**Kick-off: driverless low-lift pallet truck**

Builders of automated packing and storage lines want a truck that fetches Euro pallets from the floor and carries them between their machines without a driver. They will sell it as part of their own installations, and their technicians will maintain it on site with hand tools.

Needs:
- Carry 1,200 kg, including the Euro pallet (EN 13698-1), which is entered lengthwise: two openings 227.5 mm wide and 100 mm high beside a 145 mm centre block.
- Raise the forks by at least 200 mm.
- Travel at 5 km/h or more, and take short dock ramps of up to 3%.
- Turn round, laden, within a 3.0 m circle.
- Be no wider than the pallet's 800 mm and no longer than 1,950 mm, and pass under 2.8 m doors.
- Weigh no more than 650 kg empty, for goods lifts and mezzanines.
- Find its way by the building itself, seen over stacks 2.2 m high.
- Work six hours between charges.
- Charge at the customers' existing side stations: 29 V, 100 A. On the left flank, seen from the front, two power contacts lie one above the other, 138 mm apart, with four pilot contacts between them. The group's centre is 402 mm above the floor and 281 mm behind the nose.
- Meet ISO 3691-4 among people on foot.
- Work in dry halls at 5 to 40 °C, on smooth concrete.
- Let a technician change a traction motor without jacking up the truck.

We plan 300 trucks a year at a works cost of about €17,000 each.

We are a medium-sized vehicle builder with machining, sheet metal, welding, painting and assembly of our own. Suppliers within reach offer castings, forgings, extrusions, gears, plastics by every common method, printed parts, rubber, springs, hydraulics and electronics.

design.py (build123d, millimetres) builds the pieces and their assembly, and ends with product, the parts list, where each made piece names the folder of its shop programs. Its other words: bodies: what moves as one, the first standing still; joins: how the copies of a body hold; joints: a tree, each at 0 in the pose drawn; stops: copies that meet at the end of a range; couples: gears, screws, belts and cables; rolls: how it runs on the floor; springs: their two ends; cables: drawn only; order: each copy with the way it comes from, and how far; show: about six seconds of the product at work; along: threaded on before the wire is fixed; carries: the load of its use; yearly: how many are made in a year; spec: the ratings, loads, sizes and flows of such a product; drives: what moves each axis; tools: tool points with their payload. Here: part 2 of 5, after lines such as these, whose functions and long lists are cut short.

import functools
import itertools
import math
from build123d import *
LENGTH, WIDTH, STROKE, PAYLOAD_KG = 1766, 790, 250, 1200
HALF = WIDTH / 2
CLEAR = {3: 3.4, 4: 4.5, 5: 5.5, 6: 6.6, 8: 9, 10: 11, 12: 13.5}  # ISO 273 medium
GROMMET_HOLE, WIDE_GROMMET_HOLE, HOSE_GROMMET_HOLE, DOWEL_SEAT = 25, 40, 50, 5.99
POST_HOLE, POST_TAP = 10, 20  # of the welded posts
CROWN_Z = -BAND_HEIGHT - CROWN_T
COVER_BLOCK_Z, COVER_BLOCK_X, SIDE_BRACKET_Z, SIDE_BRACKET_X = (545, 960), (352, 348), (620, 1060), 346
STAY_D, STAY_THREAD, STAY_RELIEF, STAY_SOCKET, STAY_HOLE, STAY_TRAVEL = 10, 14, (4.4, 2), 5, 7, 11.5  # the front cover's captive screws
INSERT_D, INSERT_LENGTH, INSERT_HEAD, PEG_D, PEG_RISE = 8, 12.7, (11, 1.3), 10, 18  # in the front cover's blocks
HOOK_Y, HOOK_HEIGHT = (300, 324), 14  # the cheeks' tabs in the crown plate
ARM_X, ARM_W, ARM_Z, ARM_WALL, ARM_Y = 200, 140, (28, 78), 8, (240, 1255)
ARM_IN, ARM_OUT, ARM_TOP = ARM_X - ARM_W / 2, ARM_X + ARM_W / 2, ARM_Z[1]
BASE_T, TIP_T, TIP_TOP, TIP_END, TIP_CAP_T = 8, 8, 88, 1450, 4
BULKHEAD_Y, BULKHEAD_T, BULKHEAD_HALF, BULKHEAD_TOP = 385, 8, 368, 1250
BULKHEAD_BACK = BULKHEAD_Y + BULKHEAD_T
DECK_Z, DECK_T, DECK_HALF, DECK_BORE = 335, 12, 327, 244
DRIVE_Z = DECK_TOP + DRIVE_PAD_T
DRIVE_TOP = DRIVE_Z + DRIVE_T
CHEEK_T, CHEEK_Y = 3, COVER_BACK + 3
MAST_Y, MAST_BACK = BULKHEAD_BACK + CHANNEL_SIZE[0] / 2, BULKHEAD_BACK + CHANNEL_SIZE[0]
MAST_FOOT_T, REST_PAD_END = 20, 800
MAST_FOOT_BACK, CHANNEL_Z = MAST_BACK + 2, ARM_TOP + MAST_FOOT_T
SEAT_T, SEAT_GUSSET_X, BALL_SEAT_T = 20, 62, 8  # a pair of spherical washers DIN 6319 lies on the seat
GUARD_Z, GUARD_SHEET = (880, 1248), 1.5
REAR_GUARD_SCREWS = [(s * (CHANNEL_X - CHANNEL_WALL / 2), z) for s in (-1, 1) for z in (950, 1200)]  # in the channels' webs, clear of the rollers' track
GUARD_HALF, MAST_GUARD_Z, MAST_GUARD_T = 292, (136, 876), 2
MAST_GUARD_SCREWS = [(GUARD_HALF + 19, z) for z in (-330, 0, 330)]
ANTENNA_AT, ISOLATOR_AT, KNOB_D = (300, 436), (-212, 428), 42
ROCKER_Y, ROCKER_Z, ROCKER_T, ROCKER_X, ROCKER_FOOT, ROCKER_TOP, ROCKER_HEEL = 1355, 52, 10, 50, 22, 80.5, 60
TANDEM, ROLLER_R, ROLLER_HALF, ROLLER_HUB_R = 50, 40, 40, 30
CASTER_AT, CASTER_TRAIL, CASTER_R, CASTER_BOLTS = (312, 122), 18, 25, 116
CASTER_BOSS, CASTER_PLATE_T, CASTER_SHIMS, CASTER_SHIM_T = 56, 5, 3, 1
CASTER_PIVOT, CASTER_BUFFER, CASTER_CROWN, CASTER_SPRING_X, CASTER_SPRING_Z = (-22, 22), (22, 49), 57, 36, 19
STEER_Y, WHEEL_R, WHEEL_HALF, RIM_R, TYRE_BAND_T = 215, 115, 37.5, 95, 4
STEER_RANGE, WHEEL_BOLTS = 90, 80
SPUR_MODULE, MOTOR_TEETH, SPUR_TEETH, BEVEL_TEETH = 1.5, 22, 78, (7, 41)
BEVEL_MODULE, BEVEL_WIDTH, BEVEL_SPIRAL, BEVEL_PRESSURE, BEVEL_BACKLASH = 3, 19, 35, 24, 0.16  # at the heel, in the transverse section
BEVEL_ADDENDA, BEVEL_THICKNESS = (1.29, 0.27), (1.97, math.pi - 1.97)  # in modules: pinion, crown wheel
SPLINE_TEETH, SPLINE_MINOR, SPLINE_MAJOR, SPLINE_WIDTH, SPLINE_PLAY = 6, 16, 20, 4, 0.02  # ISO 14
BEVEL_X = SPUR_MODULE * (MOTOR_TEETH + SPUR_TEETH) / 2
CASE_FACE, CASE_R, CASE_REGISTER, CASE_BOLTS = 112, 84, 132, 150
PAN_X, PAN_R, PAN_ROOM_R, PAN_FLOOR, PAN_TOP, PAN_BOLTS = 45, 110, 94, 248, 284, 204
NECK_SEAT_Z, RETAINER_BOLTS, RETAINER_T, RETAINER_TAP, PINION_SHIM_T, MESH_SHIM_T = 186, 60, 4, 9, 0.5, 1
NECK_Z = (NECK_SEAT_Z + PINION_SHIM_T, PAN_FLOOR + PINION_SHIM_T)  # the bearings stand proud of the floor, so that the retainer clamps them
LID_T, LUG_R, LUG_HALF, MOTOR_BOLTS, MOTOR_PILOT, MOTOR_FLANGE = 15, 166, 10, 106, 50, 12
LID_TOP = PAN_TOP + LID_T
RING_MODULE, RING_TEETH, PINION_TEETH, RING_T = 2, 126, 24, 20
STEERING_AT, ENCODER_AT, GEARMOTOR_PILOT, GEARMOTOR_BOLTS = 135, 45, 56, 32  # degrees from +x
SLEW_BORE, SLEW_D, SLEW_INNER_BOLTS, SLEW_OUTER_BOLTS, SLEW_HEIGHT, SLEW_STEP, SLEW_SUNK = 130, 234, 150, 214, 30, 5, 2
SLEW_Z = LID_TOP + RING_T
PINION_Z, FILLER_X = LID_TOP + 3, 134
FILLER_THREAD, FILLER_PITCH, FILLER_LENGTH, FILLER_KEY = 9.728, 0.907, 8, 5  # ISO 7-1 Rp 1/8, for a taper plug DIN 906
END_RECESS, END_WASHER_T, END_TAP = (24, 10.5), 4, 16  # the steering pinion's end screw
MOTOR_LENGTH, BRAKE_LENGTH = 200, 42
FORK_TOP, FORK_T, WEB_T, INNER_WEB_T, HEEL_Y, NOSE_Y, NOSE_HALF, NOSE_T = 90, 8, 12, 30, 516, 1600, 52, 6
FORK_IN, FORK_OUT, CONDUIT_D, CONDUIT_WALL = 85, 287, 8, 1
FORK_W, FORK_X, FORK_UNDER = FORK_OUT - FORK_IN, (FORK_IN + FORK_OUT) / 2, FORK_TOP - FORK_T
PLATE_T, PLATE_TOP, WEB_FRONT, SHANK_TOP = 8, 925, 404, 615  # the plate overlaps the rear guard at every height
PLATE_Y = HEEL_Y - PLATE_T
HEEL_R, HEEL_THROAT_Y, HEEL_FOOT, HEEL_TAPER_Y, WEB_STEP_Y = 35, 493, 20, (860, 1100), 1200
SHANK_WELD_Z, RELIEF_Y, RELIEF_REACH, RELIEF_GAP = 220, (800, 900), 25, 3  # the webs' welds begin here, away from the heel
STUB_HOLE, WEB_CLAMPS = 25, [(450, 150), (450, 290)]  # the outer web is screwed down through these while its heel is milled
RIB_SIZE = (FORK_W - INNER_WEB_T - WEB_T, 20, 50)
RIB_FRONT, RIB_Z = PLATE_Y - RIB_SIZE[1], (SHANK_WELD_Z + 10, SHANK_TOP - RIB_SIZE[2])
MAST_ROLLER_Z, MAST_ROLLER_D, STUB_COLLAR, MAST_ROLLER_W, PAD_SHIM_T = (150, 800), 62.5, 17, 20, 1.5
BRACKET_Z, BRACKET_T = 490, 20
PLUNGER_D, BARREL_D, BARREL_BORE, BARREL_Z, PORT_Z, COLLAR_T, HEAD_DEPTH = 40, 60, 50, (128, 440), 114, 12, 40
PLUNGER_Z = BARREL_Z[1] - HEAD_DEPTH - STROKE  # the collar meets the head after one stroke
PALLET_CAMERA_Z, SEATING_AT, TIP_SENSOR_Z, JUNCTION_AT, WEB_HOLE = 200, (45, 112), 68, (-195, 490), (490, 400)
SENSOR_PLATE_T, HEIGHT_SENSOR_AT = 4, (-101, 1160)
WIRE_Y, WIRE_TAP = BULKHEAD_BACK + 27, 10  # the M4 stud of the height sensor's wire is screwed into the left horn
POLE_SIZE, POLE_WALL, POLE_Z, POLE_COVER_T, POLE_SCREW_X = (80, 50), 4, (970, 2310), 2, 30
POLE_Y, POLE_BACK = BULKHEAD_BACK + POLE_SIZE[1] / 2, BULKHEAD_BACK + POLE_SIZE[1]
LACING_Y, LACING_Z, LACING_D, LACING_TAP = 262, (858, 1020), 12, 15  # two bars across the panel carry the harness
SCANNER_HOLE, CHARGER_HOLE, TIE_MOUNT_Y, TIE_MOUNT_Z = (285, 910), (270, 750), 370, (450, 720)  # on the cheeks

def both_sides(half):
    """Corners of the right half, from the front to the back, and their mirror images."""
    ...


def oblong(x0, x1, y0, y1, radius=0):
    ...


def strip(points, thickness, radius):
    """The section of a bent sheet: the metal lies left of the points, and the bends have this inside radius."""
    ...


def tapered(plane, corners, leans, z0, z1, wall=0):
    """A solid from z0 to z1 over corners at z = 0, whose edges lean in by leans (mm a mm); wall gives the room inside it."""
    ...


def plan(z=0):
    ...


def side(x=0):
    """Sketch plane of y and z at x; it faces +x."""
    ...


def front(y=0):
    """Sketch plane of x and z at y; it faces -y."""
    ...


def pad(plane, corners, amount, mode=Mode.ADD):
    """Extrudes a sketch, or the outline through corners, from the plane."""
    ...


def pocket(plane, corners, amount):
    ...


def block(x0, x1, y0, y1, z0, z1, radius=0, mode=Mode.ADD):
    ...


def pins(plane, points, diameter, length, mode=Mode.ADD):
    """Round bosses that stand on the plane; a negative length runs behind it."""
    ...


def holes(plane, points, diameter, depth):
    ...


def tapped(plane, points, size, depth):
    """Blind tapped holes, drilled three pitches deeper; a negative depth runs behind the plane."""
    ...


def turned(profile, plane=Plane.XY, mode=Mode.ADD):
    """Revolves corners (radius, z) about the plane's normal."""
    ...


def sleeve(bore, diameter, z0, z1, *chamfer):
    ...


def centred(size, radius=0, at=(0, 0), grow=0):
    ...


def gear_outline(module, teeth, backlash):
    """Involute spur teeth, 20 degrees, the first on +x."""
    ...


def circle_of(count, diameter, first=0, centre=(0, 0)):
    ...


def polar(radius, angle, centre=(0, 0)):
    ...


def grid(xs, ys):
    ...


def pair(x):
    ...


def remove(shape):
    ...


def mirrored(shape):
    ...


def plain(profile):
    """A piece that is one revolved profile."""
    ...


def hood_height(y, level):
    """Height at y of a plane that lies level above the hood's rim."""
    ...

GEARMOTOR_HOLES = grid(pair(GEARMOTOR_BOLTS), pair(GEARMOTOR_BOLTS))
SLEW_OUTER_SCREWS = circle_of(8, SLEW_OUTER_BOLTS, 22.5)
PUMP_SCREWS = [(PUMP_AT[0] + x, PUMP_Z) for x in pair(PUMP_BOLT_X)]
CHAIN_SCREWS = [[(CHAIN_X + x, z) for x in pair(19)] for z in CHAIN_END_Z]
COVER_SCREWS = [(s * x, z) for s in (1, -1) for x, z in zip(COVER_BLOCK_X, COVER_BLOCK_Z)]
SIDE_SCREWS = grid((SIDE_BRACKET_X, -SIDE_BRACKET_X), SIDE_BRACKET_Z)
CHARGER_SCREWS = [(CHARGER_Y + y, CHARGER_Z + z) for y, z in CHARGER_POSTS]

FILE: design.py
def cheek(charger):
    """The upper frame's side: it carries the crown plate, and its flange the covers; the charger's side runs on below the deck."""
    flange_top, (y0, low), y1 = hood_height(CHEEK_Y, CROWN_Z) - 4, CHARGER_SCREWS[0], CHARGER_SCREWS[-1][0]
    apron = [(y0 - 14, DECK_Z), (y0 - 14, low - 14, 10), (y1 + 14, low - 14, 10), (y1 + 14, DECK_Z)] * charger
    with BuildPart() as piece:
        pad(plan(), strip([(DECK_HALF, BULKHEAD_Y), (DECK_HALF, CHEEK_Y), (BULKHEAD_HALF, CHEEK_Y)], CHEEK_T, 3), BULKHEAD_TOP)
        slope = lambda y, lift=0: (y, hood_height(y, CROWN_Z) + lift)
        top = [slope(BULKHEAD_Y), slope(HOOK_Y[1]), (*slope(HOOK_Y[1], HOOK_HEIGHT), 4), (*slope(HOOK_Y[0], HOOK_HEIGHT), 4), slope(HOOK_Y[0]), slope(CHEEK_Y + 14)]
        pad(side(), [(CHEEK_Y, DECK_Z), *apron, (BULKHEAD_Y, DECK_Z), *top, (CHEEK_Y + 14, flange_top), (CHEEK_Y, flange_top)], HALF, Mode.INTERSECT)
        holes(front(CHEEK_Y), [p for p in COVER_SCREWS if p[0] > 0], STAY_HOLE, -CHEEK_T)
        holes(front(CHEEK_Y), [(COVER_BLOCK_X[1], COVER_BLOCK_Z[1] + PEG_RISE)], PEG_D + 1, -CHEEK_T)
        holes(front(CHEEK_Y), [p for p in SIDE_SCREWS if p[0] > 0], CLEAR[6], -CHEEK_T)
        holes(side(DECK_HALF), grid([LACING_Y], LACING_Z), CLEAR[6], CHEEK_T)
        holes(side(DECK_HALF), [SCANNER_HOLE], GROMMET_HOLE, CHEEK_T)
        if charger:
            holes(side(DECK_HALF), CHARGER_SCREWS, POST_HOLE, CHEEK_T)
            holes(side(DECK_HALF), [CHARGER_HOLE], WIDE_GROMMET_HOLE, CHEEK_T)
    return piece.part


def make_right_cheek():
    return cheek(False)


def make_left_cheek():
    return mirrored(cheek(True))


TIP_RAMP, TIP_FOOT = ARM_Y[1] + 24, 23


def make_tip_cheek():
    with BuildPart() as piece:
        corners = [(ARM_Y[1], ARM_Z[0]), (TIP_RAMP, TIP_FOOT, 20), (TIP_END - 22, TIP_FOOT, 12), (TIP_END, 40, 12), (TIP_END, TIP_TOP, 10), (TIP_RAMP, TIP_TOP, 10), (ARM_Y[1], ARM_TOP)]
        pad(side(-TIP_T / 2), corners, TIP_T)
        holes(side(-TIP_T / 2), [(ROCKER_Y, ROCKER_Z)], 16, TIP_T)
        holes(plan(TIP_FOOT), [(0, ROCKER_Y)], 4, ROCKER_Z - TIP_FOOT)
        holes(side(-TIP_T / 2), [(ROCKER_Y + y, ROLLER_R) for y in pair(TANDEM)], 14, TIP_T)  # the axles' ends show through these
    return piece.part


def make_tip_cap():
    half = ARM_W / 2 - TIP_T
    with BuildPart() as cap:
        pad(side(-half), strip([(TIP_END, 60), (TIP_END, TIP_TOP), (TIP_RAMP, TIP_TOP), (ARM_Y[1], ARM_TOP)], TIP_CAP_T, 6), 2 * half)
    return cap.part


def make_rest_pad():
    """The lowered fork lies on it, and it doubles the arm's top wall behind the mast."""
    half = ARM_W / 2 - 1.5 * ARM_WALL
    with BuildPart() as piece:
        pad(plan(ARM_TOP), both_sides([(half, MAST_FOOT_BACK), (half, REST_PAD_END - 120, 40), (20, REST_PAD_END, 15)]), FORK_UNDER - ARM_TOP)
    return piece.part


def make_mast_guard():
    """Closes the side of the mast under the rear guard."""
    height = MAST_GUARD_Z[1] - MAST_GUARD_Z[0]
    with BuildPart() as guard:
        pad(plan(-height / 2), strip([(GUARD_HALF, HEEL_Y - 4), (GUARD_HALF, BULKHEAD_BACK), (GUARD_HALF + 32, BULKHEAD_BACK)], MAST_GUARD_T, 2), height)
        holes(front(BULKHEAD_BACK), MAST_GUARD_SCREWS, CLEAR[6], -MAST_GUARD_T)
    return guard.part


def make_rear_guard():
    """Closes the top of the mast; its lid has a notch for the pole and a hole for the isolator's knob."""
    back, half, (z0, z1) = MAST_BACK + GUARD_SHEET, GUARD_HALF, GUARD_Z
    wing = (BULKHEAD_HALF - 6, BULKHEAD_BACK + 4)
    with BuildPart() as guard:
        pad(plan(z0), strip([wing, (half, back), (-half, back), (-wing[0], wing[1])], GUARD_SHEET, 2), z1 - z0 - 8)
        pad(side(6 - half), strip([(back, z1 - 20), (back, z1), (back - 10, z1)], GUARD_SHEET, 2), 2 * half - 12)
        pad(plan(z1 - GUARD_SHEET), both_sides([(wing[0], BULKHEAD_BACK + 1), (half + 6, back - 8), (half - 6, back - 8)]), GUARD_SHEET)
        pocket(plan(z1 - GUARD_SHEET), centred(POLE_SIZE, 4, (0, POLE_Y), 4), GUARD_SHEET)
        holes(plan(z1 - GUARD_SHEET), [ISOLATOR_AT], KNOB_D + 4, GUARD_SHEET)
        holes(plan(z1 - GUARD_SHEET), [ANTENNA_AT], 12.5, GUARD_SHEET)
        holes(front(back), REAR_GUARD_SCREWS, CLEAR[4], GUARD_SHEET)
        for hand in (1, -1):  # a driver reaches the covers' upper screws through these
            tip, root = Vector(hand * wing[0], wing[1]), Vector(hand * half, back)
            face = Plane(tip + (root - tip) / 4, root - tip, (root - tip).cross(Vector(0, 0, 1)))
            for z in (COVER_BLOCK_Z[1], SIDE_BRACKET_Z[1]):
                pocket(face.offset(-2 * GUARD_SHEET), centred((38, 16), 5, (0, z)), 4 * GUARD_SHEET)
    return guard.part


# ---------------------------------------------------------------- load wheels: a tandem on a rocker in each arm
def make_rocker():
    with BuildPart() as rocker:
        pad(side(-ROCKER_T / 2), both_sides([(70, ROCKER_FOOT, 8), (70, 62, 8), (ROCKER_HEEL, ROCKER_TOP)]), ROCKER_T)
        holes(side(-ROCKER_T / 2), [(0, ROCKER_Z)], 18, ROCKER_T)
        holes(side(-ROCKER_T / 2), grid(pair(TANDEM), [ROLLER_R]), 20, ROCKER_T)
        holes(plan(ROCKER_FOOT), grid([0], pair(TANDEM)), 5, ROLLER_R - ROCKER_FOOT)
    return rocker.part


ROLLER_SEAT = ROLLER_HALF - 12
ROLLER_BORE_R = 20.99
ROLLER_HUB = [(18, -ROLLER_SEAT), (ROLLER_BORE_R, -ROLLER_SEAT), (ROLLER_BORE_R, -ROLLER_HALF, 0.5), (ROLLER_HUB_R, -ROLLER_HALF, 0.5),
              (ROLLER_HUB_R, ROLLER_HALF, 0.5), (ROLLER_BORE_R, ROLLER_HALF, 0.5), (ROLLER_BORE_R, ROLLER_SEAT), (18, ROLLER_SEAT)]  # seats for two 6004
ROLLER_TREAD = sleeve(2 * ROLLER_HUB_R, 2 * ROLLER_R, 1 - ROLLER_HALF, ROLLER_HALF - 1, 2)
LOAD_AXLE = sleeve(0, 19.98, -ROCKER_X - ROCKER_T, ROCKER_X + ROCKER_T, 1)
INNER_SPACER = sleeve(20.2, 26, -ROLLER_SEAT, ROLLER_SEAT, 0.3)
OUTER_SPACER = sleeve(20.2, 26, 0, ROCKER_X - ROLLER_HALF, 0.3)
ROCKER_PIN = sleeve(0, 15.97, -ARM_W / 2, ARM_W / 2, 1)  # slides into cheeks and bushes; a set screw stands in each dimple
PIN_DIMPLES, DIMPLE_D, DIMPLE_FLOOR = grid([0], pair((ARM_W - TIP_T) / 2)), 4.1, 6.5


def make_roller_hub():
    return plain(ROLLER_HUB)


def make_roller_tread():
    return plain(ROLLER_TREAD)


def make_load_axle():
    return plain(LOAD_AXLE)


def make_inner_spacer():
    return plain(INNER_SPACER)


def make_outer_spacer():
    return plain(OUTER_SPACER)


def make_rocker_pin():
    with BuildPart() as pin:
        turned(ROCKER_PIN)
        holes(side(DIMPLE_FLOOR), PIN_DIMPLES, DIMPLE_D, 3)
    return pin.part


def make_rocker_bush():
    return plain([(8.01, -ROCKER_T), (9.02, -ROCKER_T, 0.3), (9.02, 0), (12, 0), (12, 1.5), (8.01, 1.5)])


# The casters' springs are weaker than the empty nose's weight: the drive wheel keeps 2.7 kN on the level, 2.1 kN at a ramp of 4%, and 1.1 kN at their full travel.
# Shims set the casters level with the new tyre, and come out one by one as it wears.
CASTER_TOP = ARM_TOP - BASE_T - CASTER_SHIMS * CASTER_SHIM_T
CASTER_FOOT, KINGPIN_D, KINGPIN_TOP = CASTER_TOP - CASTER_PLATE_T, 30, ARM_TOP - 4
CASTER_SPRINGS = grid(pair(CASTER_SPRING_X), [CASTER_TRAIL])


def caster_flange(z, thickness):
    pad(plan(z), [(*p, 8) for p in circle_of(4, CASTER_BOLTS + 23)], thickness)
    holes(plan(z), circle_of(4, CASTER_BOLTS), CLEAR[6], thickness)


def make_caster_shim():
    with BuildPart() as shim:
        caster_flange(0, CASTER_SHIM_T)
        holes(plan(), [(0, 0)], CASTER_BOSS + 1, CASTER_SHIM_T)
    return shim.part


def make_caster_plate():
    """Its boss holds the swivel bearing."""
    with BuildPart() as plate:
        caster_flange(CASTER_FOOT, CASTER_PLATE_T)
        turned([(0, CASTER_TOP), (CASTER_BOSS / 2, CASTER_TOP), (CASTER_BOSS / 2, ARM_TOP - 1, 1), (0, ARM_TOP - 1)])
        holes(plan(CASTER_FOOT), [(0, 0)], KINGPIN_D + 0.1, KINGPIN_TOP - CASTER_FOOT)
    return plate.part


def make_caster_fork():
    """The arm's tails bear on its cross bar, and the arm's buffers meet its crown."""
    (y, z), thickness = CASTER_PIVOT, CASTER_FOOT - CASTER_CROWN - 0.5
    with BuildPart() as fork:
        pad(plan(CASTER_CROWN), both_sides([(30, y - 14), (47, 6, 10), (47, 30, 14)]), thickness)
        pocket(plan(CASTER_CROWN), oblong(-20.8, 20.8, 4, 30), 1.5)
        pins(plan(CASTER_CROWN + thickness), [(0, 0)], KINGPIN_D, KINGPIN_TOP - CASTER_CROWN - thickness)
        pins(plan(CASTER_CROWN), CASTER_SPRINGS, 9.6, -4)
        for x in (-29.3, 25.3):
            pad(side(x), [(y - 14, CASTER_CROWN), (y - 14, z - 9, 9), (y + 10, z - 9, 9), (4, CASTER_CROWN)], 4)
        block(-25.3, 25.3, y - 14, y - 7, z + 8, z + 14)
        holes(side(-30), [CASTER_PIVOT], 8.1, 60)
    return fork.part


def make_caster_arm():
    y, z = CASTER_PIVOT
    with BuildPart() as arm:
        for x in (-25, 21):
            pad(side(x), [(y - 13, z + 8), (y - 13, z - 7, 6), (28, z - 7), (28, 30), CASTER_BUFFER, (14, CASTER_BUFFER[1]), (6, z + 8)], 4)
        for x, _ in CASTER_SPRINGS:
            pad(plan(z - 7), centred((22, 20), at=(x, CASTER_TRAIL)), CASTER_SPRING_Z - z + 7)
        pins(plan(CASTER_SPRING_Z), CASTER_SPRINGS, 9.6, 4)
        pins(side(-29), [CASTER_PIVOT], 8, 58)
        pins(side(-25), [(CASTER_TRAIL, CASTER_R)], 10, 50)
    return arm.part


def make_caster_spring():
    # die spring 20 x 44 of 47.5 N/mm, fitted 38 long
    return plain(sleeve(10, 20, 0, CASTER_CROWN - CASTER_SPRING_Z))


def make_caster_wheel():
    return plain(sleeve(10.1, 2 * CASTER_R, -20.5, 20.5, 3))


# ---------------------------------------------------------------- drive unit: spur stage and bevel stage in one oil-filled case
AXLE = Plane((0, 0, WHEEL_R), (0, 1, 0), (1, 0, 0))  # z along the wheel's axle
WEB_X, FLANGE_X = (-34, -22), -8
INNER_BEARING_X, CROWN_X, OUTER_BEARING_X = 5, (48, 106), 108
SHAFT_END, SPACER_X = OUTER_BEARING_X + 14, INNER_BEARING_X + 18
WHEEL_SCREWS = circle_of(5, WHEEL_BOLTS)
RIM_FLANGE_R, RIM_FLANGE_X = RIM_R + 2, -WHEEL_HALF - 10  # the tyre is pressed up to it
WHEEL_HUB = [(25, WEB_X[0], 0.5), (72, WEB_X[0]), (86, RIM_FLANGE_X), (RIM_FLANGE_R, RIM_FLANGE_X, 1), (RIM_FLANGE_R, -WHEEL_HALF), (RIM_R, -WHEEL_HALF), (RIM_R, WHEEL_HALF, 1),
             (86, WHEEL_HALF, 1), (86, WEB_X[1], 4), (25, WEB_X[1], 0.5)]
TYRE_BAND = sleeve(2 * RIM_R - 0.09, 2 * (RIM_R + TYRE_BAND_T), -WHEEL_HALF, WHEEL_HALF)  # sold 0.4 tight on the rim, and drawn as it is stretched on it
WHEEL_TYRE = sleeve(2 * (RIM_R + TYRE_BAND_T), 2 * WHEEL_R, 1 - WHEEL_HALF, WHEEL_HALF - 1, 4)
GROUND_SEATS = SEAL_LAND_R, INNER_SEAT_R, OUTER_SEAT_R = 21, 17.515, 12.515
WHEEL_SHAFT = [(0, -32), (24.98, -32, 1), (24.98, WEB_X[1]), (52, WEB_X[1], 1), (52, FLANGE_X, 1), (SEAL_LAND_R, FLANGE_X), (SEAL_LAND_R, INNER_BEARING_X, 0.5), (INNER_SEAT_R, INNER_BEARING_X),
               (INNER_SEAT_R, 24), (17, 26), (17, CROWN_X[0] - 1, 0.5), (15.99, CROWN_X[0] - 1), (15.99, CROWN_X[1] - 1, 0.5), (OUTER_SEAT_R, CROWN_X[1] - 1), (OUTER_SEAT_R, SHAFT_END, 1), (0, SHAFT_END)]
CROWN_SPACER = sleeve(35.1, 44, SPACER_X + MESH_SHIM_T, CROWN_X[0], 0.3)  # backs the inner bearing's cone, over the mesh shim


def make_wheel_hub():
    with BuildPart() as hub:
        turned(WHEEL_HUB)
        holes(plan(WEB_X[0]), WHEEL_SCREWS, CLEAR[10], WEB_X[1] - WEB_X[0])
    return hub.part


def make_tyre_band():
    return plain(TYRE_BAND)


def make_wheel_tyre():
    return plain(WHEEL_TYRE)


# DIN 6885 A: width, height, length, depth in the shaft
CROWN_KEY, ENCODER_KEY, MOTOR_KEY, STEERING_KEY = (10, 8, 50, 5), (3, 3, 20, 1.8), (5, 5, 16, 3), (6, 6, 25, 3.5)
STEERING_HUB_Z = (PINION_Z + END_RECESS[1], PINION_Z + 40)
CROWN_KEY_AT, ENCODER_KEY_AT, MOTOR_KEY_AT, STEERING_KEY_AT = (16, 76), (5, PINION_Z + 16), (7, 264), (9, sum(STEERING_HUB_Z) / 2)  # shaft radius, place along it


def make_key(size):
    """Its floor lies on x = 0, and it runs along z."""
    with BuildPart() as key:
        pad(side(), centred((size[0], size[2]), size[0] / 2 - 0.01), size[1])
    return key.part


def key_seat(size, at):
    return Pos(at[0] - size[3], 0, at[1])


def keyway(size, radius):
    """The broached slot in a hub."""
    return {"type": "keyway", "w": size[0], "to": radius + size[1] - size[3] + 0.3}


def broach(size, radius, z0, z1):
    block(0, keyway(size, radius)["to"], -size[0] / 2, size[0] / 2, z0, z1, mode=Mode.SUBTRACT)


def make_wheel_shaft():
    with BuildPart() as shaft:
        turned(WHEEL_SHAFT)
        holes(plan(WEB_X[1]), WHEEL_SCREWS, 10, FLANGE_X - WEB_X[1])
        tapped(plan(SHAFT_END), [(0, 0)], 10, -18)
        remove(key_seat(CROWN_KEY, CROWN_KEY_AT) * make_key(CROWN_KEY))
    return shaft.part


def make_crown_spacer():
    return plain(CROWN_SPACER)


SPUR_Z, MOTOR_PINION_Z = (256, 272), (254, 274)
# The lapped bevel pair is set to its marked distances by the pinion shim and the mesh shim; the crown shim then sets the tapered bearings.
HEEL_CONE = BEVEL_MODULE * math.hypot(*BEVEL_TEETH) / 2
TOE_CONE = HEEL_CONE - BEVEL_WIDTH


def bevel_cones(k):
    """Root, pitch and tip cone of the pinion (0) or the crown wheel (1), in radians."""
    pitch = math.atan2(BEVEL_TEETH[k], BEVEL_TEETH[1 - k])
    return pitch - (BEVEL_ADDENDA[1 - k] + 0.2) * BEVEL_MODULE / HEEL_CONE, pitch, pitch + BEVEL_ADDENDA[k] * BEVEL_MODULE / HEEL_CONE


def bevel_tips(k, apex):
    """The tips' corners (radius, z) at toe and heel."""
    tip = bevel_cones(k)[2]
    return [(reach * math.sin(tip), apex + reach * math.cos(tip)) for reach in (TOE_CONE, HEEL_CONE)]


def bevel_gaps(k, apex):
    """Tooth gaps with spherical involute flanks, along a spiral of constant angle; the first lies on the plane's x at the heel."""
    (root, pitch, tip), teeth = bevel_cones(k), BEVEL_TEETH[k]
    base = math.asin(math.sin(pitch) * math.cos(math.radians(BEVEL_PRESSURE)))
    involute = lambda cone: math.acos(math.cos(cone) / math.cos(base)) / math.sin(base) - math.acos(math.tan(base) / math.tan(cone)) if cone > base else 0
    half = lambda cone: (math.pi - BEVEL_THICKNESS[k] + BEVEL_BACKLASH / 2 / BEVEL_MODULE) / teeth - involute(pitch) + involute(min(cone, tip))
    twist = lambda reach: (1 - 2 * k) * math.tan(math.radians(BEVEL_SPIRAL)) * math.log(reach / HEEL_CONE) / math.sin(pitch)
    ray = lambda cone, turn: Vector(math.sin(cone) * math.cos(turn), math.sin(cone) * math.sin(turn), math.cos(cone))

    def section(distance):
        def point(cone, hand):
            reach = distance
            for _ in range(4):
                way = ray(cone, twist(reach) + hand * half(cone))
                reach = distance / way.dot(ray(pitch, twist(distance)))
            return way * reach

        foot = max(root, base + 0.001)
        flanks = [[point(foot + (tip - foot) * n / 5, hand) for n in range(6)] for hand in (1, -1)]
        ends = [[flanks[0][n], point(cone, 1), point(cone, -1), flanks[1][n]] for n, cone in ((0, min(root, foot - 0.002)), (-1, tip + 0.03))]
        return Wire([*(Edge.make_spline(flank) for flank in flanks), *(Edge.make_line(a, b) for end in ends for a, b in zip(end, end[1:]))])

    gap = Solid.make_loft([section(TOE_CONE - 3 + (BEVEL_WIDTH + 6) * n / 8) for n in range(9)])
    return [apex.location * Rot(0, 0, 360 * n / teeth) * gap for n in range(teeth)]


def spline_slots(play):
    """The straight-sided teeth of the spline, or with play the slots in its hub."""
    half, inner, outer = SPLINE_WIDTH / 2 + play, SPLINE_MINOR / 2 - 1, SPLINE_MAJOR / 2 + 0.1
    tooth = [Vector(inner, -half), Vector(outer, -half), Vector(outer, half), Vector(inner, half)]
    return [tuple(p.rotate(Axis.Z, 360 * n / SPLINE_TEETH))[:2] for n in range(SPLINE_TEETH) for p in tooth]


def make_crown_wheel():
    with BuildPart() as wheel:
        turned([(16, CROWN_X[0]), (27, CROWN_X[0], 1), (27, 86), (41.5, 86), *bevel_tips(1, BEVEL_X), (60.7, 90), (60.7, 101, 2), (22, 101), (22, CROWN_X[1]), (16, CROWN_X[1])])
        remove(bevel_gaps(1, Plane((0, 0, BEVEL_X), (0, 1, 0), (0, 0, 1))))
        broach(CROWN_KEY, 16, *CROWN_X)
    return wheel.part


def make_bevel_pinion():
    (toe, heel), top, core = bevel_tips(0, WHEEL_R), SPUR_Z[1] - 1, SPLINE_MINOR / 2 - 0.01
    with BuildPart() as pinion:
        turned([(0, PAN_FLOOR - 1), (SPLINE_MAJOR / 2 - 0.02, PAN_FLOOR - 1), (SPLINE_MAJOR / 2 - 0.02, top, 0.5), (0, top)])
        pad(plan(PAN_FLOOR - 1), spline_slots(-0.01), top, Mode.INTERSECT)
        turned([(0, toe[1]), toe, heel, (13, heel[1] + 3), (13, NECK_Z[0]), (10.004, NECK_Z[0]), (10.004, PAN_FLOOR - 1), (core, PAN_FLOOR - 1), (core, top), (0, top)])
        remove(bevel_gaps(0, Plane(Pos(0, 0, WHEEL_R) * Rot(0, 0, 180 / BEVEL_TEETH[0]))))
        holes(plan(top), [(0, 0)], 8, -16)
    return pinion.part


CASE_SCREWS = circle_of(6, CASE_BOLTS)
PAN_SCREWS = circle_of(6, PAN_BOLTS, 30, (PAN_X, 0))
PAN_DOWELS = [polar(PAN_BOLTS / 2, angle, (PAN_X, 0)) for angle in (12, -110)]
RETAINER_SCREWS = circle_of(3, RETAINER_BOLTS, 60)
CASE_BARREL = [(0, -5), (37, -4.3), (43, 38, 3), (72, 43), (CASE_R, 98), (CASE_R, CASE_FACE), (0, CASE_FACE)]
CASE_ROOM = [(0, 23), (34, 23), (35, 47), (62, 54, 3), (63.5, CASE_FACE), (0, CASE_FACE)]
PAN_KEEL = 234
CASE_PAN = [(0, PAN_KEEL - 1), (PAN_R, PAN_KEEL - 1, 7), (PAN_R, PAN_TOP), (0, PAN_TOP)]
NECK_R, SEAL_BORE, INNER_BEARING_D, NECK_BORE = 35, 55, 61.97, 47
REGISTER_DEPTH = 34  # the bore runs on past the crown wheel, which clears it by 4
CASE_RIB_SPAN, CASE_RIB_T, CASE_RIB_DRAFT, CASE_FILLET = 62, 12, 0.02, 4  # a rib on each side of the neck
COVER_RIB_REACH, WHEEL_RIB_REACH, WHEEL_RIB_LEAN = 82, 100, 0.25


def case_rib(hand, reach):
    """Corners (y, across) of half a rib, from the parting round its tip to the neck."""
    outer, inner, root = CASE_RIB_SPAN / 2, CASE_RIB_SPAN / 2 - CASE_RIB_T, NECK_R + 1
    return [(0, hand * outer), (reach, hand * (outer - CASE_RIB_DRAFT * reach), 3), (reach, hand * (inner + CASE_RIB_DRAFT * (reach - root)), 3), (root, hand * inner, 8)]


def case_ribs():
    """They run from the barrel out to the pan's wall, and carry the wheel's load past the neck."""
    half = [*case_rib(-1, COVER_RIB_REACH), *reversed(case_rib(1, WHEEL_RIB_REACH))]
    leans = [0, 0, 0, 0, 0, -WHEEL_RIB_LEAN, 0]
    return tapered(Plane((BEVEL_X, 0, PAN_KEEL), (0, 1, 0)), both_sides(half), leans + leans[::-1], WHEEL_R - PAN_KEEL, PAN_FLOOR - PAN_KEEL)


def case_outside(barrel=CASE_BARREL, pan=CASE_PAN):
    """The mould parts on y = 0: the pan's underside slopes away from there."""
    turned(pan, Plane((PAN_X, 0, 0)))
    pocket(side(-PAN_R), both_sides([(120, PAN_KEEL - 5), (120, PAN_KEEL + 3), (0, PAN_KEEL)]), 3 * PAN_R)
    turned(barrel, AXLE)
    pins(plan(160), [(BEVEL_X, 0)], 2 * NECK_R, PAN_FLOOR - 160)
    add(case_ribs())
    fillet([e for e in edges() if abs(e.center().Z - PAN_KEEL) < 3 and abs(e.center().X - BEVEL_X) < NECK_R + 1 and e.length < PAN_R], CASE_FILLET)


def make_gear_case():
    with BuildPart() as case:
        case_outside()
        turned(CASE_ROOM, AXLE, Mode.SUBTRACT)
        holes(AXLE.offset(-10), [(0, 0)], SEAL_BORE, 40)
        holes(AXLE.offset(INNER_BEARING_X), [(0, 0)], INNER_BEARING_D, 30)
        turned([(0, -REGISTER_DEPTH), (CASE_REGISTER / 2, -REGISTER_DEPTH), (CASE_REGISTER / 2, -1), (CASE_REGISTER / 2 + 1, 0), (0, 0)], AXLE.offset(CASE_FACE), Mode.SUBTRACT)
        tapped(AXLE.offset(CASE_FACE), CASE_SCREWS, 6, -14)
        holes(plan(PAN_FLOOR), [(PAN_X, 0)], 2 * PAN_ROOM_R, PAN_TOP)
        holes(plan(NECK_SEAT_Z), [(BEVEL_X, 0)], NECK_BORE, PAN_TOP)
        holes(plan(160), [(BEVEL_X, 0)], 40, PAN_TOP)
        tapped(Plane((BEVEL_X, 0, PAN_FLOOR)), RETAINER_SCREWS, 4, -RETAINER_TAP)
        tapped(plan(PAN_TOP), PAN_SCREWS, 8, -17)
        holes(plan(PAN_TOP), PAN_DOWELS, DOWEL_SEAT, -12)
    return case.part


O_RING_X, OIL_PLUG_AT, COVER_FLOOR, COVER_END = CASE_FACE - 4, (0, -48), 135, 141
GEAR_COVER = [(0, COVER_FLOOR), (20, COVER_FLOOR), (20, OUTER_BEARING_X + 15), (23.5, OUTER_BEARING_X + 15), (23.5, CASE_FACE - 8, 0.5), (65.97, CASE_FACE - 8, 1), (65.97, O_RING_X - 1.4), (64.45, O_RING_X - 1.4),
              (64.45, O_RING_X + 1.4), (65.97, O_RING_X + 1.4), (65.97, CASE_FACE), (CASE_R, CASE_FACE, 0.5), (CASE_R, CASE_FACE + 8, 1), (36, CASE_FACE + 8), (28, COVER_END), (0, COVER_END)]


def make_gear_cover():
    with BuildPart() as cover:
        turned(GEAR_COVER)
        holes(plan(CASE_FACE), CASE_SCREWS, CLEAR[6], 8)
        holes(plan(CASE_FACE - 8), [OIL_PLUG_AT], 10, 16)
    return cover.part


def make_retainer():
    with BuildPart() as ring:
        turned(sleeve(41, 74, 0, RETAINER_T))
        holes(plan(), RETAINER_SCREWS, CLEAR[4], RETAINER_T)
    return ring.part

NECK_SPACER = sleeve(20.2, 26, NECK_Z[0] + 14, NECK_Z[1] - 14, 0.3)  # as long as the sleeve, so that the matched bearings have their preload
NECK_SLEEVE = sleeve(41, NECK_BORE - 0.2, NECK_Z[0] + 14, NECK_Z[1] - 14, 0.3)
SPUR_WHEEL = [(SPLINE_MINOR / 2, NECK_Z[1], 0.5), (14, NECK_Z[1]), (14, NECK_Z[1] + 1), (18, NECK_Z[1] + 1), (18, SPUR_Z[0]), (SPUR_MODULE * (SPUR_TEETH + 2) / 2, SPUR_Z[0]), (SPUR_MODULE * (SPUR_TEETH + 2) / 2, SPUR_Z[1]), (SPLINE_MINOR / 2, SPUR_Z[1], 0.5)]
SPUR_BACKLASH, RING_BACKLASH = 0.08, 0.1  # off each wheel's tooth


def pinion_blank(module, teeth, bore, z0, z1, hub, hub_top):
    tip = module * (teeth + 2) / 2
    return [(bore / 2, z0, 0.5), (tip, z0), (tip, z1), (hub / 2, z1), (hub / 2, hub_top, 0.5), (bore / 2, hub_top, 0.5)]


MOTOR_PINION = pinion_blank(SPUR_MODULE, MOTOR_TEETH, 14, *MOTOR_PINION_Z, 26, PAN_TOP - 1)
STEERING_PINION = [(END_RECESS[0] / 2, PINION_Z, 0.5), *pinion_blank(RING_MODULE, PINION_TEETH, 18, PINION_Z, PINION_Z + 19, 34, STEERING_HUB_Z[1])[1:], (9, STEERING_HUB_Z[0]), (END_RECESS[0] / 2, STEERING_HUB_Z[0])]
ENCODER_PINION = pinion_blank(RING_MODULE, PINION_TEETH, 10, PINION_Z, PINION_Z + 19, 26, PINION_Z + 32)
MOTOR_SET_Z, PINION_SET_Z = PAN_TOP - 5.5, PINION_Z + 26
RING_GEAR = [(61, LID_TOP, 0.5), (100, LID_TOP), (100, LID_TOP + 2), (RING_MODULE * (RING_TEETH + 2) / 2, LID_TOP + 2), (RING_MODULE * (RING_TEETH + 2) / 2, SLEW_Z),
             (SLEW_BORE / 2 - 0.03, SLEW_Z), (SLEW_BORE / 2 - 0.03, SLEW_Z + 4, 0.5), (61, SLEW_Z + 4, 0.5)]
SLEW_INNER_SCREWS = circle_of(8, SLEW_INNER_BOLTS, 22.5)


def gear(blank, module, teeth, backlash):
    """The turned blank, with teeth cut round its rim."""
    turned(blank)
    low, high = min(c[1] for c in blank), max(c[1] for c in blank)
    pad(plan(low), gear_outline(module, teeth, backlash), high - low, Mode.INTERSECT)


def make_neck_spacer():
    return plain(NECK_SPACER)


def make_neck_sleeve():
    return plain(NECK_SLEEVE)


def make_spur_wheel():
    with BuildPart() as wheel:
        gear(SPUR_WHEEL, SPUR_MODULE, SPUR_TEETH, SPUR_BACKLASH)
        pocket(plan(PAN_FLOOR), spline_slots(SPLINE_PLAY), SPUR_Z[1])
    return wheel.part


def make_motor_pinion():
    with BuildPart() as pinion:
        gear(MOTOR_PINION, SPUR_MODULE, MOTOR_TEETH, SPUR_BACKLASH)
        broach(MOTOR_KEY, 7, MOTOR_PINION_Z[0], PAN_TOP)
        holes(side(), [(0, MOTOR_SET_Z)], 4, -20)
    return pinion.part


def make_steering_pinion():
    """A screw and washer in its recess clamp it against the shaft's shoulder."""
    with BuildPart() as pinion:
        gear(STEERING_PINION, RING_MODULE, PINION_TEETH, RING_BACKLASH)
        broach(STEERING_KEY, 9, *STEERING_HUB_Z)
    return pinion.part


def make_end_washer():
    return plain(sleeve(CLEAR[6], END_RECESS[0] - 1, 0, END_WASHER_T))


def make_encoder_pinion():
    with BuildPart() as pinion:
        gear(ENCODER_PINION, RING_MODULE, PINION_TEETH, RING_BACKLASH)
        broach(ENCODER_KEY, 5, PINION_Z, DRIVE_Z)
        holes(side(), [(0, PINION_SET_Z)], 5, -20)
    return pinion.part


def make_ring_gear():
    with BuildPart() as ring:
        gear(RING_GEAR, RING_MODULE, RING_TEETH, RING_BACKLASH)
        holes(plan(LID_TOP), SLEW_INNER_SCREWS, CLEAR[10], RING_T)
    return ring.part


MOTOR_SCREWS, LID_SUNK = circle_of(4, MOTOR_BOLTS, 45), 9


def make_case_lid():
    """Closes the spur stage and carries the motor; its lug meets the steering stops."""
    with BuildPart() as lid:
        pins(plan(PAN_TOP), [(PAN_X, 0)], 2 * PAN_R, LID_T)
        pins(plan(PAN_TOP), [(0, 0)], 184, LID_T)
        block(PAN_X, LUG_R, -LUG_HALF, LUG_HALF, PAN_TOP, LID_TOP, 2)
        holes(plan(PAN_TOP), [(0, 0)], MOTOR_PILOT, LID_T)
        holes(plan(PAN_TOP), MOTOR_SCREWS, 6, LID_T)
        holes(plan(PAN_TOP), SLEW_INNER_SCREWS, 10, LID_T)
        holes(plan(PAN_TOP), [(FILLER_X, 0)], FILLER_THREAD, LID_T)
        holes(plan(PAN_TOP), PAN_DOWELS, 6.03, LID_T)
        holes(plan(PAN_TOP), PAN_SCREWS, CLEAR[8], LID_T)
        holes(plan(LID_TOP), PAN_SCREWS, 14, -LID_SUNK)
    return lid.part


def make_filler_plug():
    """It tightens on its taper thread, flush with the lid, where both pinions pass over it."""
    with BuildPart() as filler:
        turned(sleeve(0, FILLER_THREAD, -FILLER_LENGTH, 0, 0.5))
        pocket(plan(), circle_of(6, FILLER_KEY * 1.155), -FILLER_LENGTH / 2)
    return filler.part


def slew_split():
    return (SLEW_INNER_BOLTS + SLEW_OUTER_BOLTS) / 2


def make_slewing_inner():
    with BuildPart() as ring:
        turned(sleeve(SLEW_BORE, slew_split() - 0.3, SLEW_Z, SLEW_Z + SLEW_HEIGHT))
        holes(plan(SLEW_Z), SLEW_INNER_SCREWS, CLEAR[10], SLEW_HEIGHT)
    return ring.part


def make_slewing_outer():
    with BuildPart() as ring:
        turned(sleeve(slew_split() + 0.3, SLEW_D, SLEW_Z + SLEW_STEP, SLEW_Z + SLEW_STEP + SLEW_HEIGHT, 0.5))
        holes(plan(SLEW_Z + SLEW_STEP), SLEW_OUTER_SCREWS, 10, SLEW_HEIGHT)
    return ring.part


MOTOR_TOP = LID_TOP + MOTOR_LENGTH
MOTOR_GLANDS, TERMINAL_TOP, MOTOR_GLAND_TOP = grid((19, 0, -19), [53]), MOTOR_TOP + 26, MOTOR_TOP + 44
BRAKE_TOP = MOTOR_TOP + BRAKE_LENGTH


def make_traction_stator():
    with BuildPart() as motor:
        turned([(8.6, LID_TOP - 4), (MOTOR_PILOT / 2 - 0.01, LID_TOP - 4, 0.5), (MOTOR_PILOT / 2 - 0.01, LID_TOP), (60, LID_TOP, 1), (60, MOTOR_TOP, 2), (8.6, MOTOR_TOP),
                (8.6, MOTOR_TOP - 30), (35.5, MOTOR_TOP - 30), (35.5, LID_TOP + 30), (8.6, LID_TOP + 30)])
        for angle in range(0, 360, 15):  # cooling ribs
            pocket(Plane(Pos(0, 0, LID_TOP + 60) * Rot(0, 0, angle)), oblong(55, 61, -3, 3), MOTOR_LENGTH - 80)
        for angle in range(45, 360, 90):  # flutes for the flange's screws
            pocket(Plane(Pos(0, 0, LID_TOP + MOTOR_FLANGE) * Rot(0, 0, angle)), oblong(MOTOR_BOLTS / 2 - 6, 70, -6, 6, 5), MOTOR_LENGTH)
        holes(plan(LID_TOP), MOTOR_SCREWS, CLEAR[6], MOTOR_FLANGE)
        block(-29, 29, 44, 62, MOTOR_TOP, TERMINAL_TOP, 3)  # terminal box, whose glands grip the leads
        pins(plan(TERMINAL_TOP), MOTOR_GLANDS, 16, MOTOR_GLAND_TOP - TERMINAL_TOP)
    return motor.part


MOTOR_CLIP, ROLLER_CLIP = (13.4, 18, 1), (23.9, 31, 1.2)  # DIN 471: groove, outside, thickness


def make_traction_rotor():
    """A circlip under the pinion keeps it on the shaft."""
    groove, z = MOTOR_CLIP[0] / 2, MOTOR_PINION_Z[0]
    with BuildPart() as rotor:
        turned([(0, z - 3.5), (7, z - 3.5, 0.5), (7, z - 1.1), (groove, z - 1.1), (groove, z), (7, z), (7, PAN_TOP - 1), (8.5, PAN_TOP - 1), (8.5, LID_TOP + 31), (35, LID_TOP + 31), (35, MOTOR_TOP - 31),
                (8.5, MOTOR_TOP - 31), (8.5, MOTOR_TOP + 2), (32, MOTOR_TOP + 2), (32, MOTOR_TOP + 9), (5, MOTOR_TOP + 9), (5, BRAKE_TOP + 16), (0, BRAKE_TOP + 16)])
        remove(key_seat(MOTOR_KEY, MOTOR_KEY_AT) * make_key(MOTOR_KEY))
    return rotor.part


def make_traction_brake():
    return plain([(33, MOTOR_TOP), (43, MOTOR_TOP), (43, BRAKE_TOP, 2), (5.5, BRAKE_TOP), (5.5, MOTOR_TOP + 9.3), (33, MOTOR_TOP + 9.3)])


def make_traction_encoder():
    return plain([(5.1, BRAKE_TOP), (29, BRAKE_TOP), (29, BRAKE_TOP + 34, 2), (7, BRAKE_TOP + 34), (7, BRAKE_TOP + 44), (0, BRAKE_TOP + 44), (0, BRAKE_TOP + 17), (5.1, BRAKE_TOP + 17)])


GEARMOTOR_FLANGE, GEARMOTOR_TOP, ENCODER_TOP = 8, DRIVE_TOP + 215, DRIVE_TOP + 56


def flanged_drive(profile, shaft):
    """A case on the drive plate: pilot, square flange, body, and a socket on top."""
    turned([(0, DRIVE_Z + 2), (GEARMOTOR_PILOT / 2 - 0.02, DRIVE_Z + 2, 0.5), (GEARMOTOR_PILOT / 2 - 0.02, DRIVE_TOP), *profile, (7, profile[-1][1]), (7, profile[-1][1] + 10), (0, profile[-1][1] + 10)])
    pad(plan(DRIVE_TOP), centred((78, 78), 7), GEARMOTOR_FLANGE)
    holes(plan(DRIVE_TOP), GEARMOTOR_HOLES, CLEAR[6], GEARMOTOR_FLANGE)
    holes(plan(DRIVE_Z), [(0, 0)], shaft + 0.1, 40)


def make_steering_gearmotor():
    with BuildPart() as case:
        flanged_drive([(38, DRIVE_TOP), (38, DRIVE_TOP + 92, 2), (33, DRIVE_TOP + 92), (33, DRIVE_TOP + 100), (38, DRIVE_TOP + 100, 1), (38, GEARMOTOR_TOP, 4)], 22)
    return case.part


STEERING_END = STEERING_HUB_Z[0] + 0.5  # short of the washer


def make_steering_output():
    with BuildPart() as shaft:
        turned([(0, STEERING_END), (9, STEERING_END, 0.5), (9, STEERING_HUB_Z[1]), (11, STEERING_HUB_Z[1]), (11, DRIVE_Z + 40), (0, DRIVE_Z + 40)])
        tapped(plan(STEERING_END), [(0, 0)], 6, END_TAP)
        remove(key_seat(STEERING_KEY, STEERING_KEY_AT) * make_key(STEERING_KEY))
    return shaft.part


def make_steering_encoder():
    with BuildPart() as case:
        flanged_drive([(29, DRIVE_TOP), (29, ENCODER_TOP, 3)], 10)
    return case.part


def make_encoder_shaft():
    with BuildPart() as shaft:
        turned(sleeve(0, 10, PINION_Z, DRIVE_Z + 40, 0.5))
        remove(key_seat(ENCODER_KEY, ENCODER_KEY_AT) * make_key(ENCODER_KEY))
        block(-5, -4, -5, 5, PINION_SET_Z - 2.6, PINION_SET_Z + 2.6, mode=Mode.SUBTRACT)  # the set screw stands in this flat and carries the pinion
    return shaft.part


# ---------------------------------------------------------------- fork carriage: one weldment
# Shank and blade of each web are one plate, and no weld lies in the heel. At 1,200 kg its milled radius bears 155 MPa, and the welds' ends 95 MPa at most.
HORN_TOP = MAST_ROLLER_Z[1] + 35
HEEL_UNDERSIDE = [(WEB_FRONT, HEEL_FOOT, 10), (HEEL_TAPER_Y[0], HEEL_FOOT), (HEEL_TAPER_Y[1], ARM_Z[0])]


def heel(radius):
    """From the blade's top round the throat, and up to where the shank meets the carriage plate."""
    return [(WEB_STEP_Y, FORK_TOP), (HEEL_THROAT_Y, FORK_TOP, radius), (HEEL_THROAT_Y, SHANK_WELD_Z - 40, 80), (PLATE_Y, SHANK_WELD_Z)]


def make_inner_web(radius=HEEL_R):
    """A fork's inner side, with its shank; the horn for the upper roller rises inside the rear guard."""
    (y, z), horn_back, half = WEB_HOLE, MAST_BACK - 6, GROMMET_HOLE / 2
    shank = [(PLATE_Y, SHANK_TOP), (horn_back, SHANK_TOP, 20), (horn_back, HORN_TOP, 10), (WEB_FRONT, HORN_TOP, 10)]
    with BuildPart() as web:
        pad(side(-INNER_WEB_T / 2), [*HEEL_UNDERSIDE, (WEB_STEP_Y, ARM_Z[0]), *heel(radius), *shank], INNER_WEB_T)
        holes(side(-INNER_WEB_T / 2), grid([MAST_Y], MAST_ROLLER_Z), STUB_HOLE, INNER_WEB_T)
        holes(side(-INNER_WEB_T / 2), [WEB_HOLE], GROMMET_HOLE, INNER_WEB_T)
        pocket(side(-INNER_WEB_T / 2), oblong(y, PLATE_Y, z - half, z + half), INNER_WEB_T)
        tapped(plan(HORN_TOP), [(0, WIRE_Y)], 4, -WIRE_TAP)
    return web.part


def make_outer_web(radius=HEEL_R):
    tail = [(NOSE_Y, ARM_Z[0]), (NOSE_Y, FORK_UNDER), (WEB_STEP_Y, FORK_UNDER)]
    shank = [(PLATE_Y, PLATE_TOP), (RIB_FRONT, PLATE_TOP), (RIB_FRONT, BRACKET_Z + BRACKET_T, 40), (WEB_FRONT, RIB_Z[0] + RIB_SIZE[2], 40)]
    with BuildPart() as web:
        pad(side(-WEB_T / 2), [*HEEL_UNDERSIDE, *tail, *heel(radius), *shank], WEB_T)
        holes(side(-WEB_T / 2), WEB_CLAMPS, CLEAR[8], WEB_T)
    return web.part


def make_fork_side():
    """Carries the inner web on to the nose."""
    with BuildPart() as piece:
        pad(side(-WEB_T / 2), oblong(WEB_STEP_Y, NOSE_Y, ARM_Z[0], FORK_UNDER), WEB_T)
    return piece.part


def relief(edge, way):
    """Frees the fork's top from a web as far as the heel, and leaves a tapered finger at the weld's end."""
    (y0, y1), tip, slit = RELIEF_Y, FORK_T / 2, 1.5 * FORK_T
    start = y0 - (tip + slit - RELIEF_GAP) * (y1 - y0) / RELIEF_REACH
    corners = [(0, PLATE_Y), (RELIEF_GAP, PLATE_Y), (RELIEF_GAP, start), (tip + slit + RELIEF_REACH, y1, 5), (tip + RELIEF_REACH, y1, 5), (tip, y0), (0, y0)]
    return [(edge + way * x, *rest) for x, *rest in corners][::way]


def make_fork_top():
    """Passes the 227.5 opening of a Euro pallet (EN 13698-1). It lies between the webs, and on them from their step; the window clears the arm's wheel housing."""
    inner, outer = INNER_WEB_T - FORK_W / 2, FORK_W / 2 - WEB_T
    with BuildPart() as top:
        pad(plan(FORK_UNDER), both_sides([(FORK_W / 2, WEB_STEP_Y), (FORK_W / 2, NOSE_Y, 40), (NOSE_HALF, LENGTH, 16)]), FORK_T)
        block(inner, outer, PLATE_Y, WEB_STEP_Y, FORK_UNDER, FORK_TOP)
        for edge, way in ((inner, 1), (outer, -1)):
            pocket(plan(FORK_UNDER), relief(edge, way), FORK_T)
        pocket(plan(FORK_UNDER), centred((ARM_W, TIP_END - ARM_Y[1]), 4, (ARM_X - FORK_X, (TIP_END + ARM_Y[1]) / 2 + 3), 5), FORK_T)
    return top.part


CONDUIT_X, CONDUIT_Z, CONDUIT_LENGTH = FORK_IN + INNER_WEB_T + CONDUIT_D / 2, FORK_UNDER - CONDUIT_D / 2, TIP_END + 24 - PLATE_Y


def make_fork_conduit():
    # takes the tip sensor's cable past the wheel arm
    return plain(sleeve(CONDUIT_D - 2 * CONDUIT_WALL, CONDUIT_D, 0, CONDUIT_LENGTH))


NOSE_FRONT = LENGTH - 2


def make_fork_nose():
    right = [(FORK_W / 2, NOSE_Y + 1.8), (NOSE_HALF, NOSE_FRONT)]
    with BuildPart() as nose:
        pad(plan(ARM_Z[0]), strip([*right, *((-x, y) for x, y in right[::-1])], NOSE_T, 8), FORK_UNDER - ARM_Z[0])
        for hand in (1, -1):  # the lead-in under each side is cut square to the sheet
            root, tip = (Vector(hand * x, y) for x, y in right)
            wall = Plane(root, tip - root, (tip - root).cross(Vector(0, 0, 1)))
            pocket(wall.offset(-2 * NOSE_T), [(20, ARM_Z[0]), (170, ARM_Z[0]), (170, 52), (147, 52)], 4 * NOSE_T)
        block(-FORK_W, FORK_W, LENGTH - 16, LENGTH, ARM_Z[0], 52, mode=Mode.SUBTRACT)
        holes(front(NOSE_FRONT), [(0, TIP_SENSOR_Z)], 12.5, NOSE_T)
    return nose.part


JUNCTION_SCREWS = [(JUNCTION_AT[0], JUNCTION_AT[1] + z) for z in pair(44)]
PALLET_CAMERA_SCREWS = [(x, PALLET_CAMERA_Z) for x in pair(58)]


def make_carriage_plate():
    wall = front(HEEL_Y)
    with BuildPart() as plate:
        pad(wall, both_sides([(FORK_OUT, FORK_TOP), (FORK_OUT, PLATE_TOP)]), PLATE_T)
        for x, width in ((FORK_IN + INNER_WEB_T / 2, INNER_WEB_T), (FORK_OUT - WEB_T / 2, WEB_T)):  # notches clear the heels
            for centre in pair(x):
                pocket(wall, centred((width, 20), 4, (centre, FORK_TOP), RELIEF_GAP), PLATE_T)
        pocket(wall, centred((86, 22), 5, (0, PALLET_CAMERA_Z)), PLATE_T)
        holes(wall, [SEATING_AT], 20, PLATE_T)
        holes(wall, PUMP_SCREWS, 20, PLATE_T)  # for the driver
        holes(wall, [(0, BLEED_Z - 20)], 12, PLATE_T)  # for the key, with the forks just lifted
        holes(wall, JUNCTION_SCREWS + PALLET_CAMERA_SCREWS + CHAIN_SCREWS[1], 4, PLATE_T)
    return plate.part


LIP_SIZE = (2 * (FORK_OUT - WEB_T), RIB_SIZE[1], 10)


def make_carriage_lip():
    """Closes the gap to the rear guard to less than a finger."""
    with BuildPart() as lip:
        Box(*LIP_SIZE)
    return lip.part


def make_sensor_plate():
    """Holds the seating sensor behind the heel's face, in line with a Euro pallet's cross board and middle deck board."""
    with BuildPart() as plate:
        pad(plan(), centred((36, 36), 4), SENSOR_PLATE_T)
        holes(plan(), [(0, 0)], 12.5, SENSOR_PLATE_T)
    return plate.part


def make_lift_bracket():
    with BuildPart() as bracket:
        block(-FORK_IN, FORK_IN, WEB_FRONT + 4, PLATE_Y, BRACKET_Z, BRACKET_Z + BRACKET_T)
        holes(plan(BRACKET_Z), [(0, MAST_Y)], CLEAR[12], BRACKET_T)
    return bracket.part


def make_carriage_rib():
    with BuildPart() as rib:
        Box(*RIB_SIZE)
    return rib.part


CLIP_Z = STUB_COLLAR + MAST_ROLLER_W
STUB_END = CLIP_Z + 3
ROLLER_STUB = [(0, -INNER_WEB_T), (STUB_HOLE / 2 - 0.05, -INNER_WEB_T, 1), (STUB_HOLE / 2 - 0.05, 0), (17, 0, 0.5), (17, STUB_COLLAR, 0.5), (12.49, STUB_COLLAR), (12.49, CLIP_Z), (11.95, CLIP_Z), (11.95, CLIP_Z + 1.3),
               (12.49, CLIP_Z + 1.3), (12.49, STUB_END, 0.5), (6, STUB_END, 0.5), (6, STUB_END - 9), (0, STUB_END - 9)]  # groove for DIN 471
PAD_Z = STUB_END + PAD_SHIM_T  # 0 to 3 mm of shims bring each pad to 0.3 off the welded mast
THRUST_PAD = [(0, PAD_Z - 8.5), (6.04, PAD_Z - 8.5, 0.6), (6.04, PAD_Z), (11, PAD_Z), (11, PAD_Z + 3.2, 1), (0, PAD_Z + 3.2)]


def make_roller_stub():
    return plain(ROLLER_STUB)


def make_thrust_pad():
    return plain(THRUST_PAD)


def make_circlip(size, mouth=3):
    groove, outside, thickness = size
    with BuildPart() as clip:
        turned(sleeve(groove, outside, 0, thickness))
        block(0, outside, -mouth / 2, mouth / 2, 0, thickness, mode=Mode.SUBTRACT)
    return clip.part


# ---------------------------------------------------------------- lift cylinder: a single-acting plunger between two ball seats
GLAND_THREAD, GLAND_PITCH, GLAND_THREAD_Z = 54, 1.5, BARREL_Z[1] - 20
RELIEF_D, SPIGOT_TOP = GLAND_THREAD - 2.4, BARREL_Z[0] + 3
HEAD_FOOT, GLAND_TOP, PORT_THREAD = BARREL_Z[1] - HEAD_DEPTH, BARREL_Z[1] + 26, 13.157  # ISO 228 G1/4
ROD_SEAL_Z, WIPER_Z, GLAND_RING_Z = BARREL_Z[1] + 5, GLAND_TOP - 5, HEAD_FOOT + 8
CYLINDER_BASE = [(0, ARM_TOP), (BARREL_D / 2, ARM_TOP, 1), (BARREL_D / 2, BARREL_Z[0], 2), (BARREL_BORE / 2 - 0.1, BARREL_Z[0]), (BARREL_BORE / 2 - 0.1, SPIGOT_TOP, 1), (0, SPIGOT_TOP)]
O_RING_LEAD = [(BARREL_BORE / 2 + 1.2, GLAND_THREAD_Z - 2), (BARREL_BORE / 2, GLAND_THREAD_Z - 6.5)]
BARREL = [(BARREL_BORE / 2, BARREL_Z[0]), (BARREL_D / 2, BARREL_Z[0], 2), (BARREL_D / 2, BARREL_Z[1], 0.5), (GLAND_THREAD / 2, BARREL_Z[1], 0.5), (GLAND_THREAD / 2, GLAND_THREAD_Z - 2),
          *O_RING_LEAD]
CYLINDER_HEAD = [(20.04, HEAD_FOOT, 0.5), (24.95, HEAD_FOOT, 1), (24.95, GLAND_RING_Z - 1.4), (23.45, GLAND_RING_Z - 1.4), (23.45, GLAND_RING_Z + 1.4), (24.95, GLAND_RING_Z + 1.4), (24.95, GLAND_THREAD_Z),
                 (GLAND_THREAD / 2, GLAND_THREAD_Z, 1), (GLAND_THREAD / 2, BARREL_Z[1] - 4), (RELIEF_D / 2, BARREL_Z[1] - 4), (RELIEF_D / 2, BARREL_Z[1]), (BARREL_D / 2, BARREL_Z[1], 0.5), (BARREL_D / 2, GLAND_TOP, 1),
                 (24, GLAND_TOP, 0.5), (24, WIPER_Z), (20.04, WIPER_Z), (20.04, ROD_SEAL_Z + 7), (24, ROD_SEAL_Z + 7), (24, ROD_SEAL_Z), (20.04, ROD_SEAL_Z)]
PLUNGER_TOP, BLEED_Z, BLEED_SEAT, BLEED_FACE = BRACKET_Z - BALL_SEAT_T, HEAD_FOOT - 4, BARREL_D / 2 - 0.5, 10
PLUNGER = sleeve(0, PLUNGER_D, PLUNGER_Z, PLUNGER_TOP, 2)
STOP_COLLAR = [(CLEAR[10] / 2, PLUNGER_Z), (CLEAR[10] / 2, PLUNGER_Z - 6), (9, PLUNGER_Z - 6), (9, PLUNGER_Z - COLLAR_T), (24, PLUNGER_Z - COLLAR_T, 1), (24, PLUNGER_Z, 0.5)]
PORT_SEAT = BARREL_D / 2 - 2.5


def make_cylinder_base():
    with BuildPart() as base:
        turned(CYLINDER_BASE)
        tapped(plan(ARM_TOP), [(0, 0)], 12, 18)
        holes(plan(SPIGOT_TOP), [(0, 0)], 8, PORT_Z - SPIGOT_TOP - 3)
        holes(side(PORT_SEAT), [(0, PORT_Z)], 20, 5)
        holes(side(PORT_SEAT), [(0, PORT_Z)], PORT_THREAD, -12)
        holes(side(PORT_SEAT), [(0, PORT_Z)], 11.8, -17)
        holes(side(PORT_SEAT), [(0, PORT_Z)], 6, -PORT_SEAT)
    return base.part


def make_barrel():
    """The bleed screw lets the air out from under the head."""
    with BuildPart() as barrel:
        turned(BARREL)
        holes(front(BLEED_SEAT), [(0, BLEED_Z)], BLEED_FACE, -2)
        holes(front(BLEED_SEAT), [(0, BLEED_Z)], 5, 8)
    return barrel.part


SPANNER_Z = BARREL_Z[1] + 17
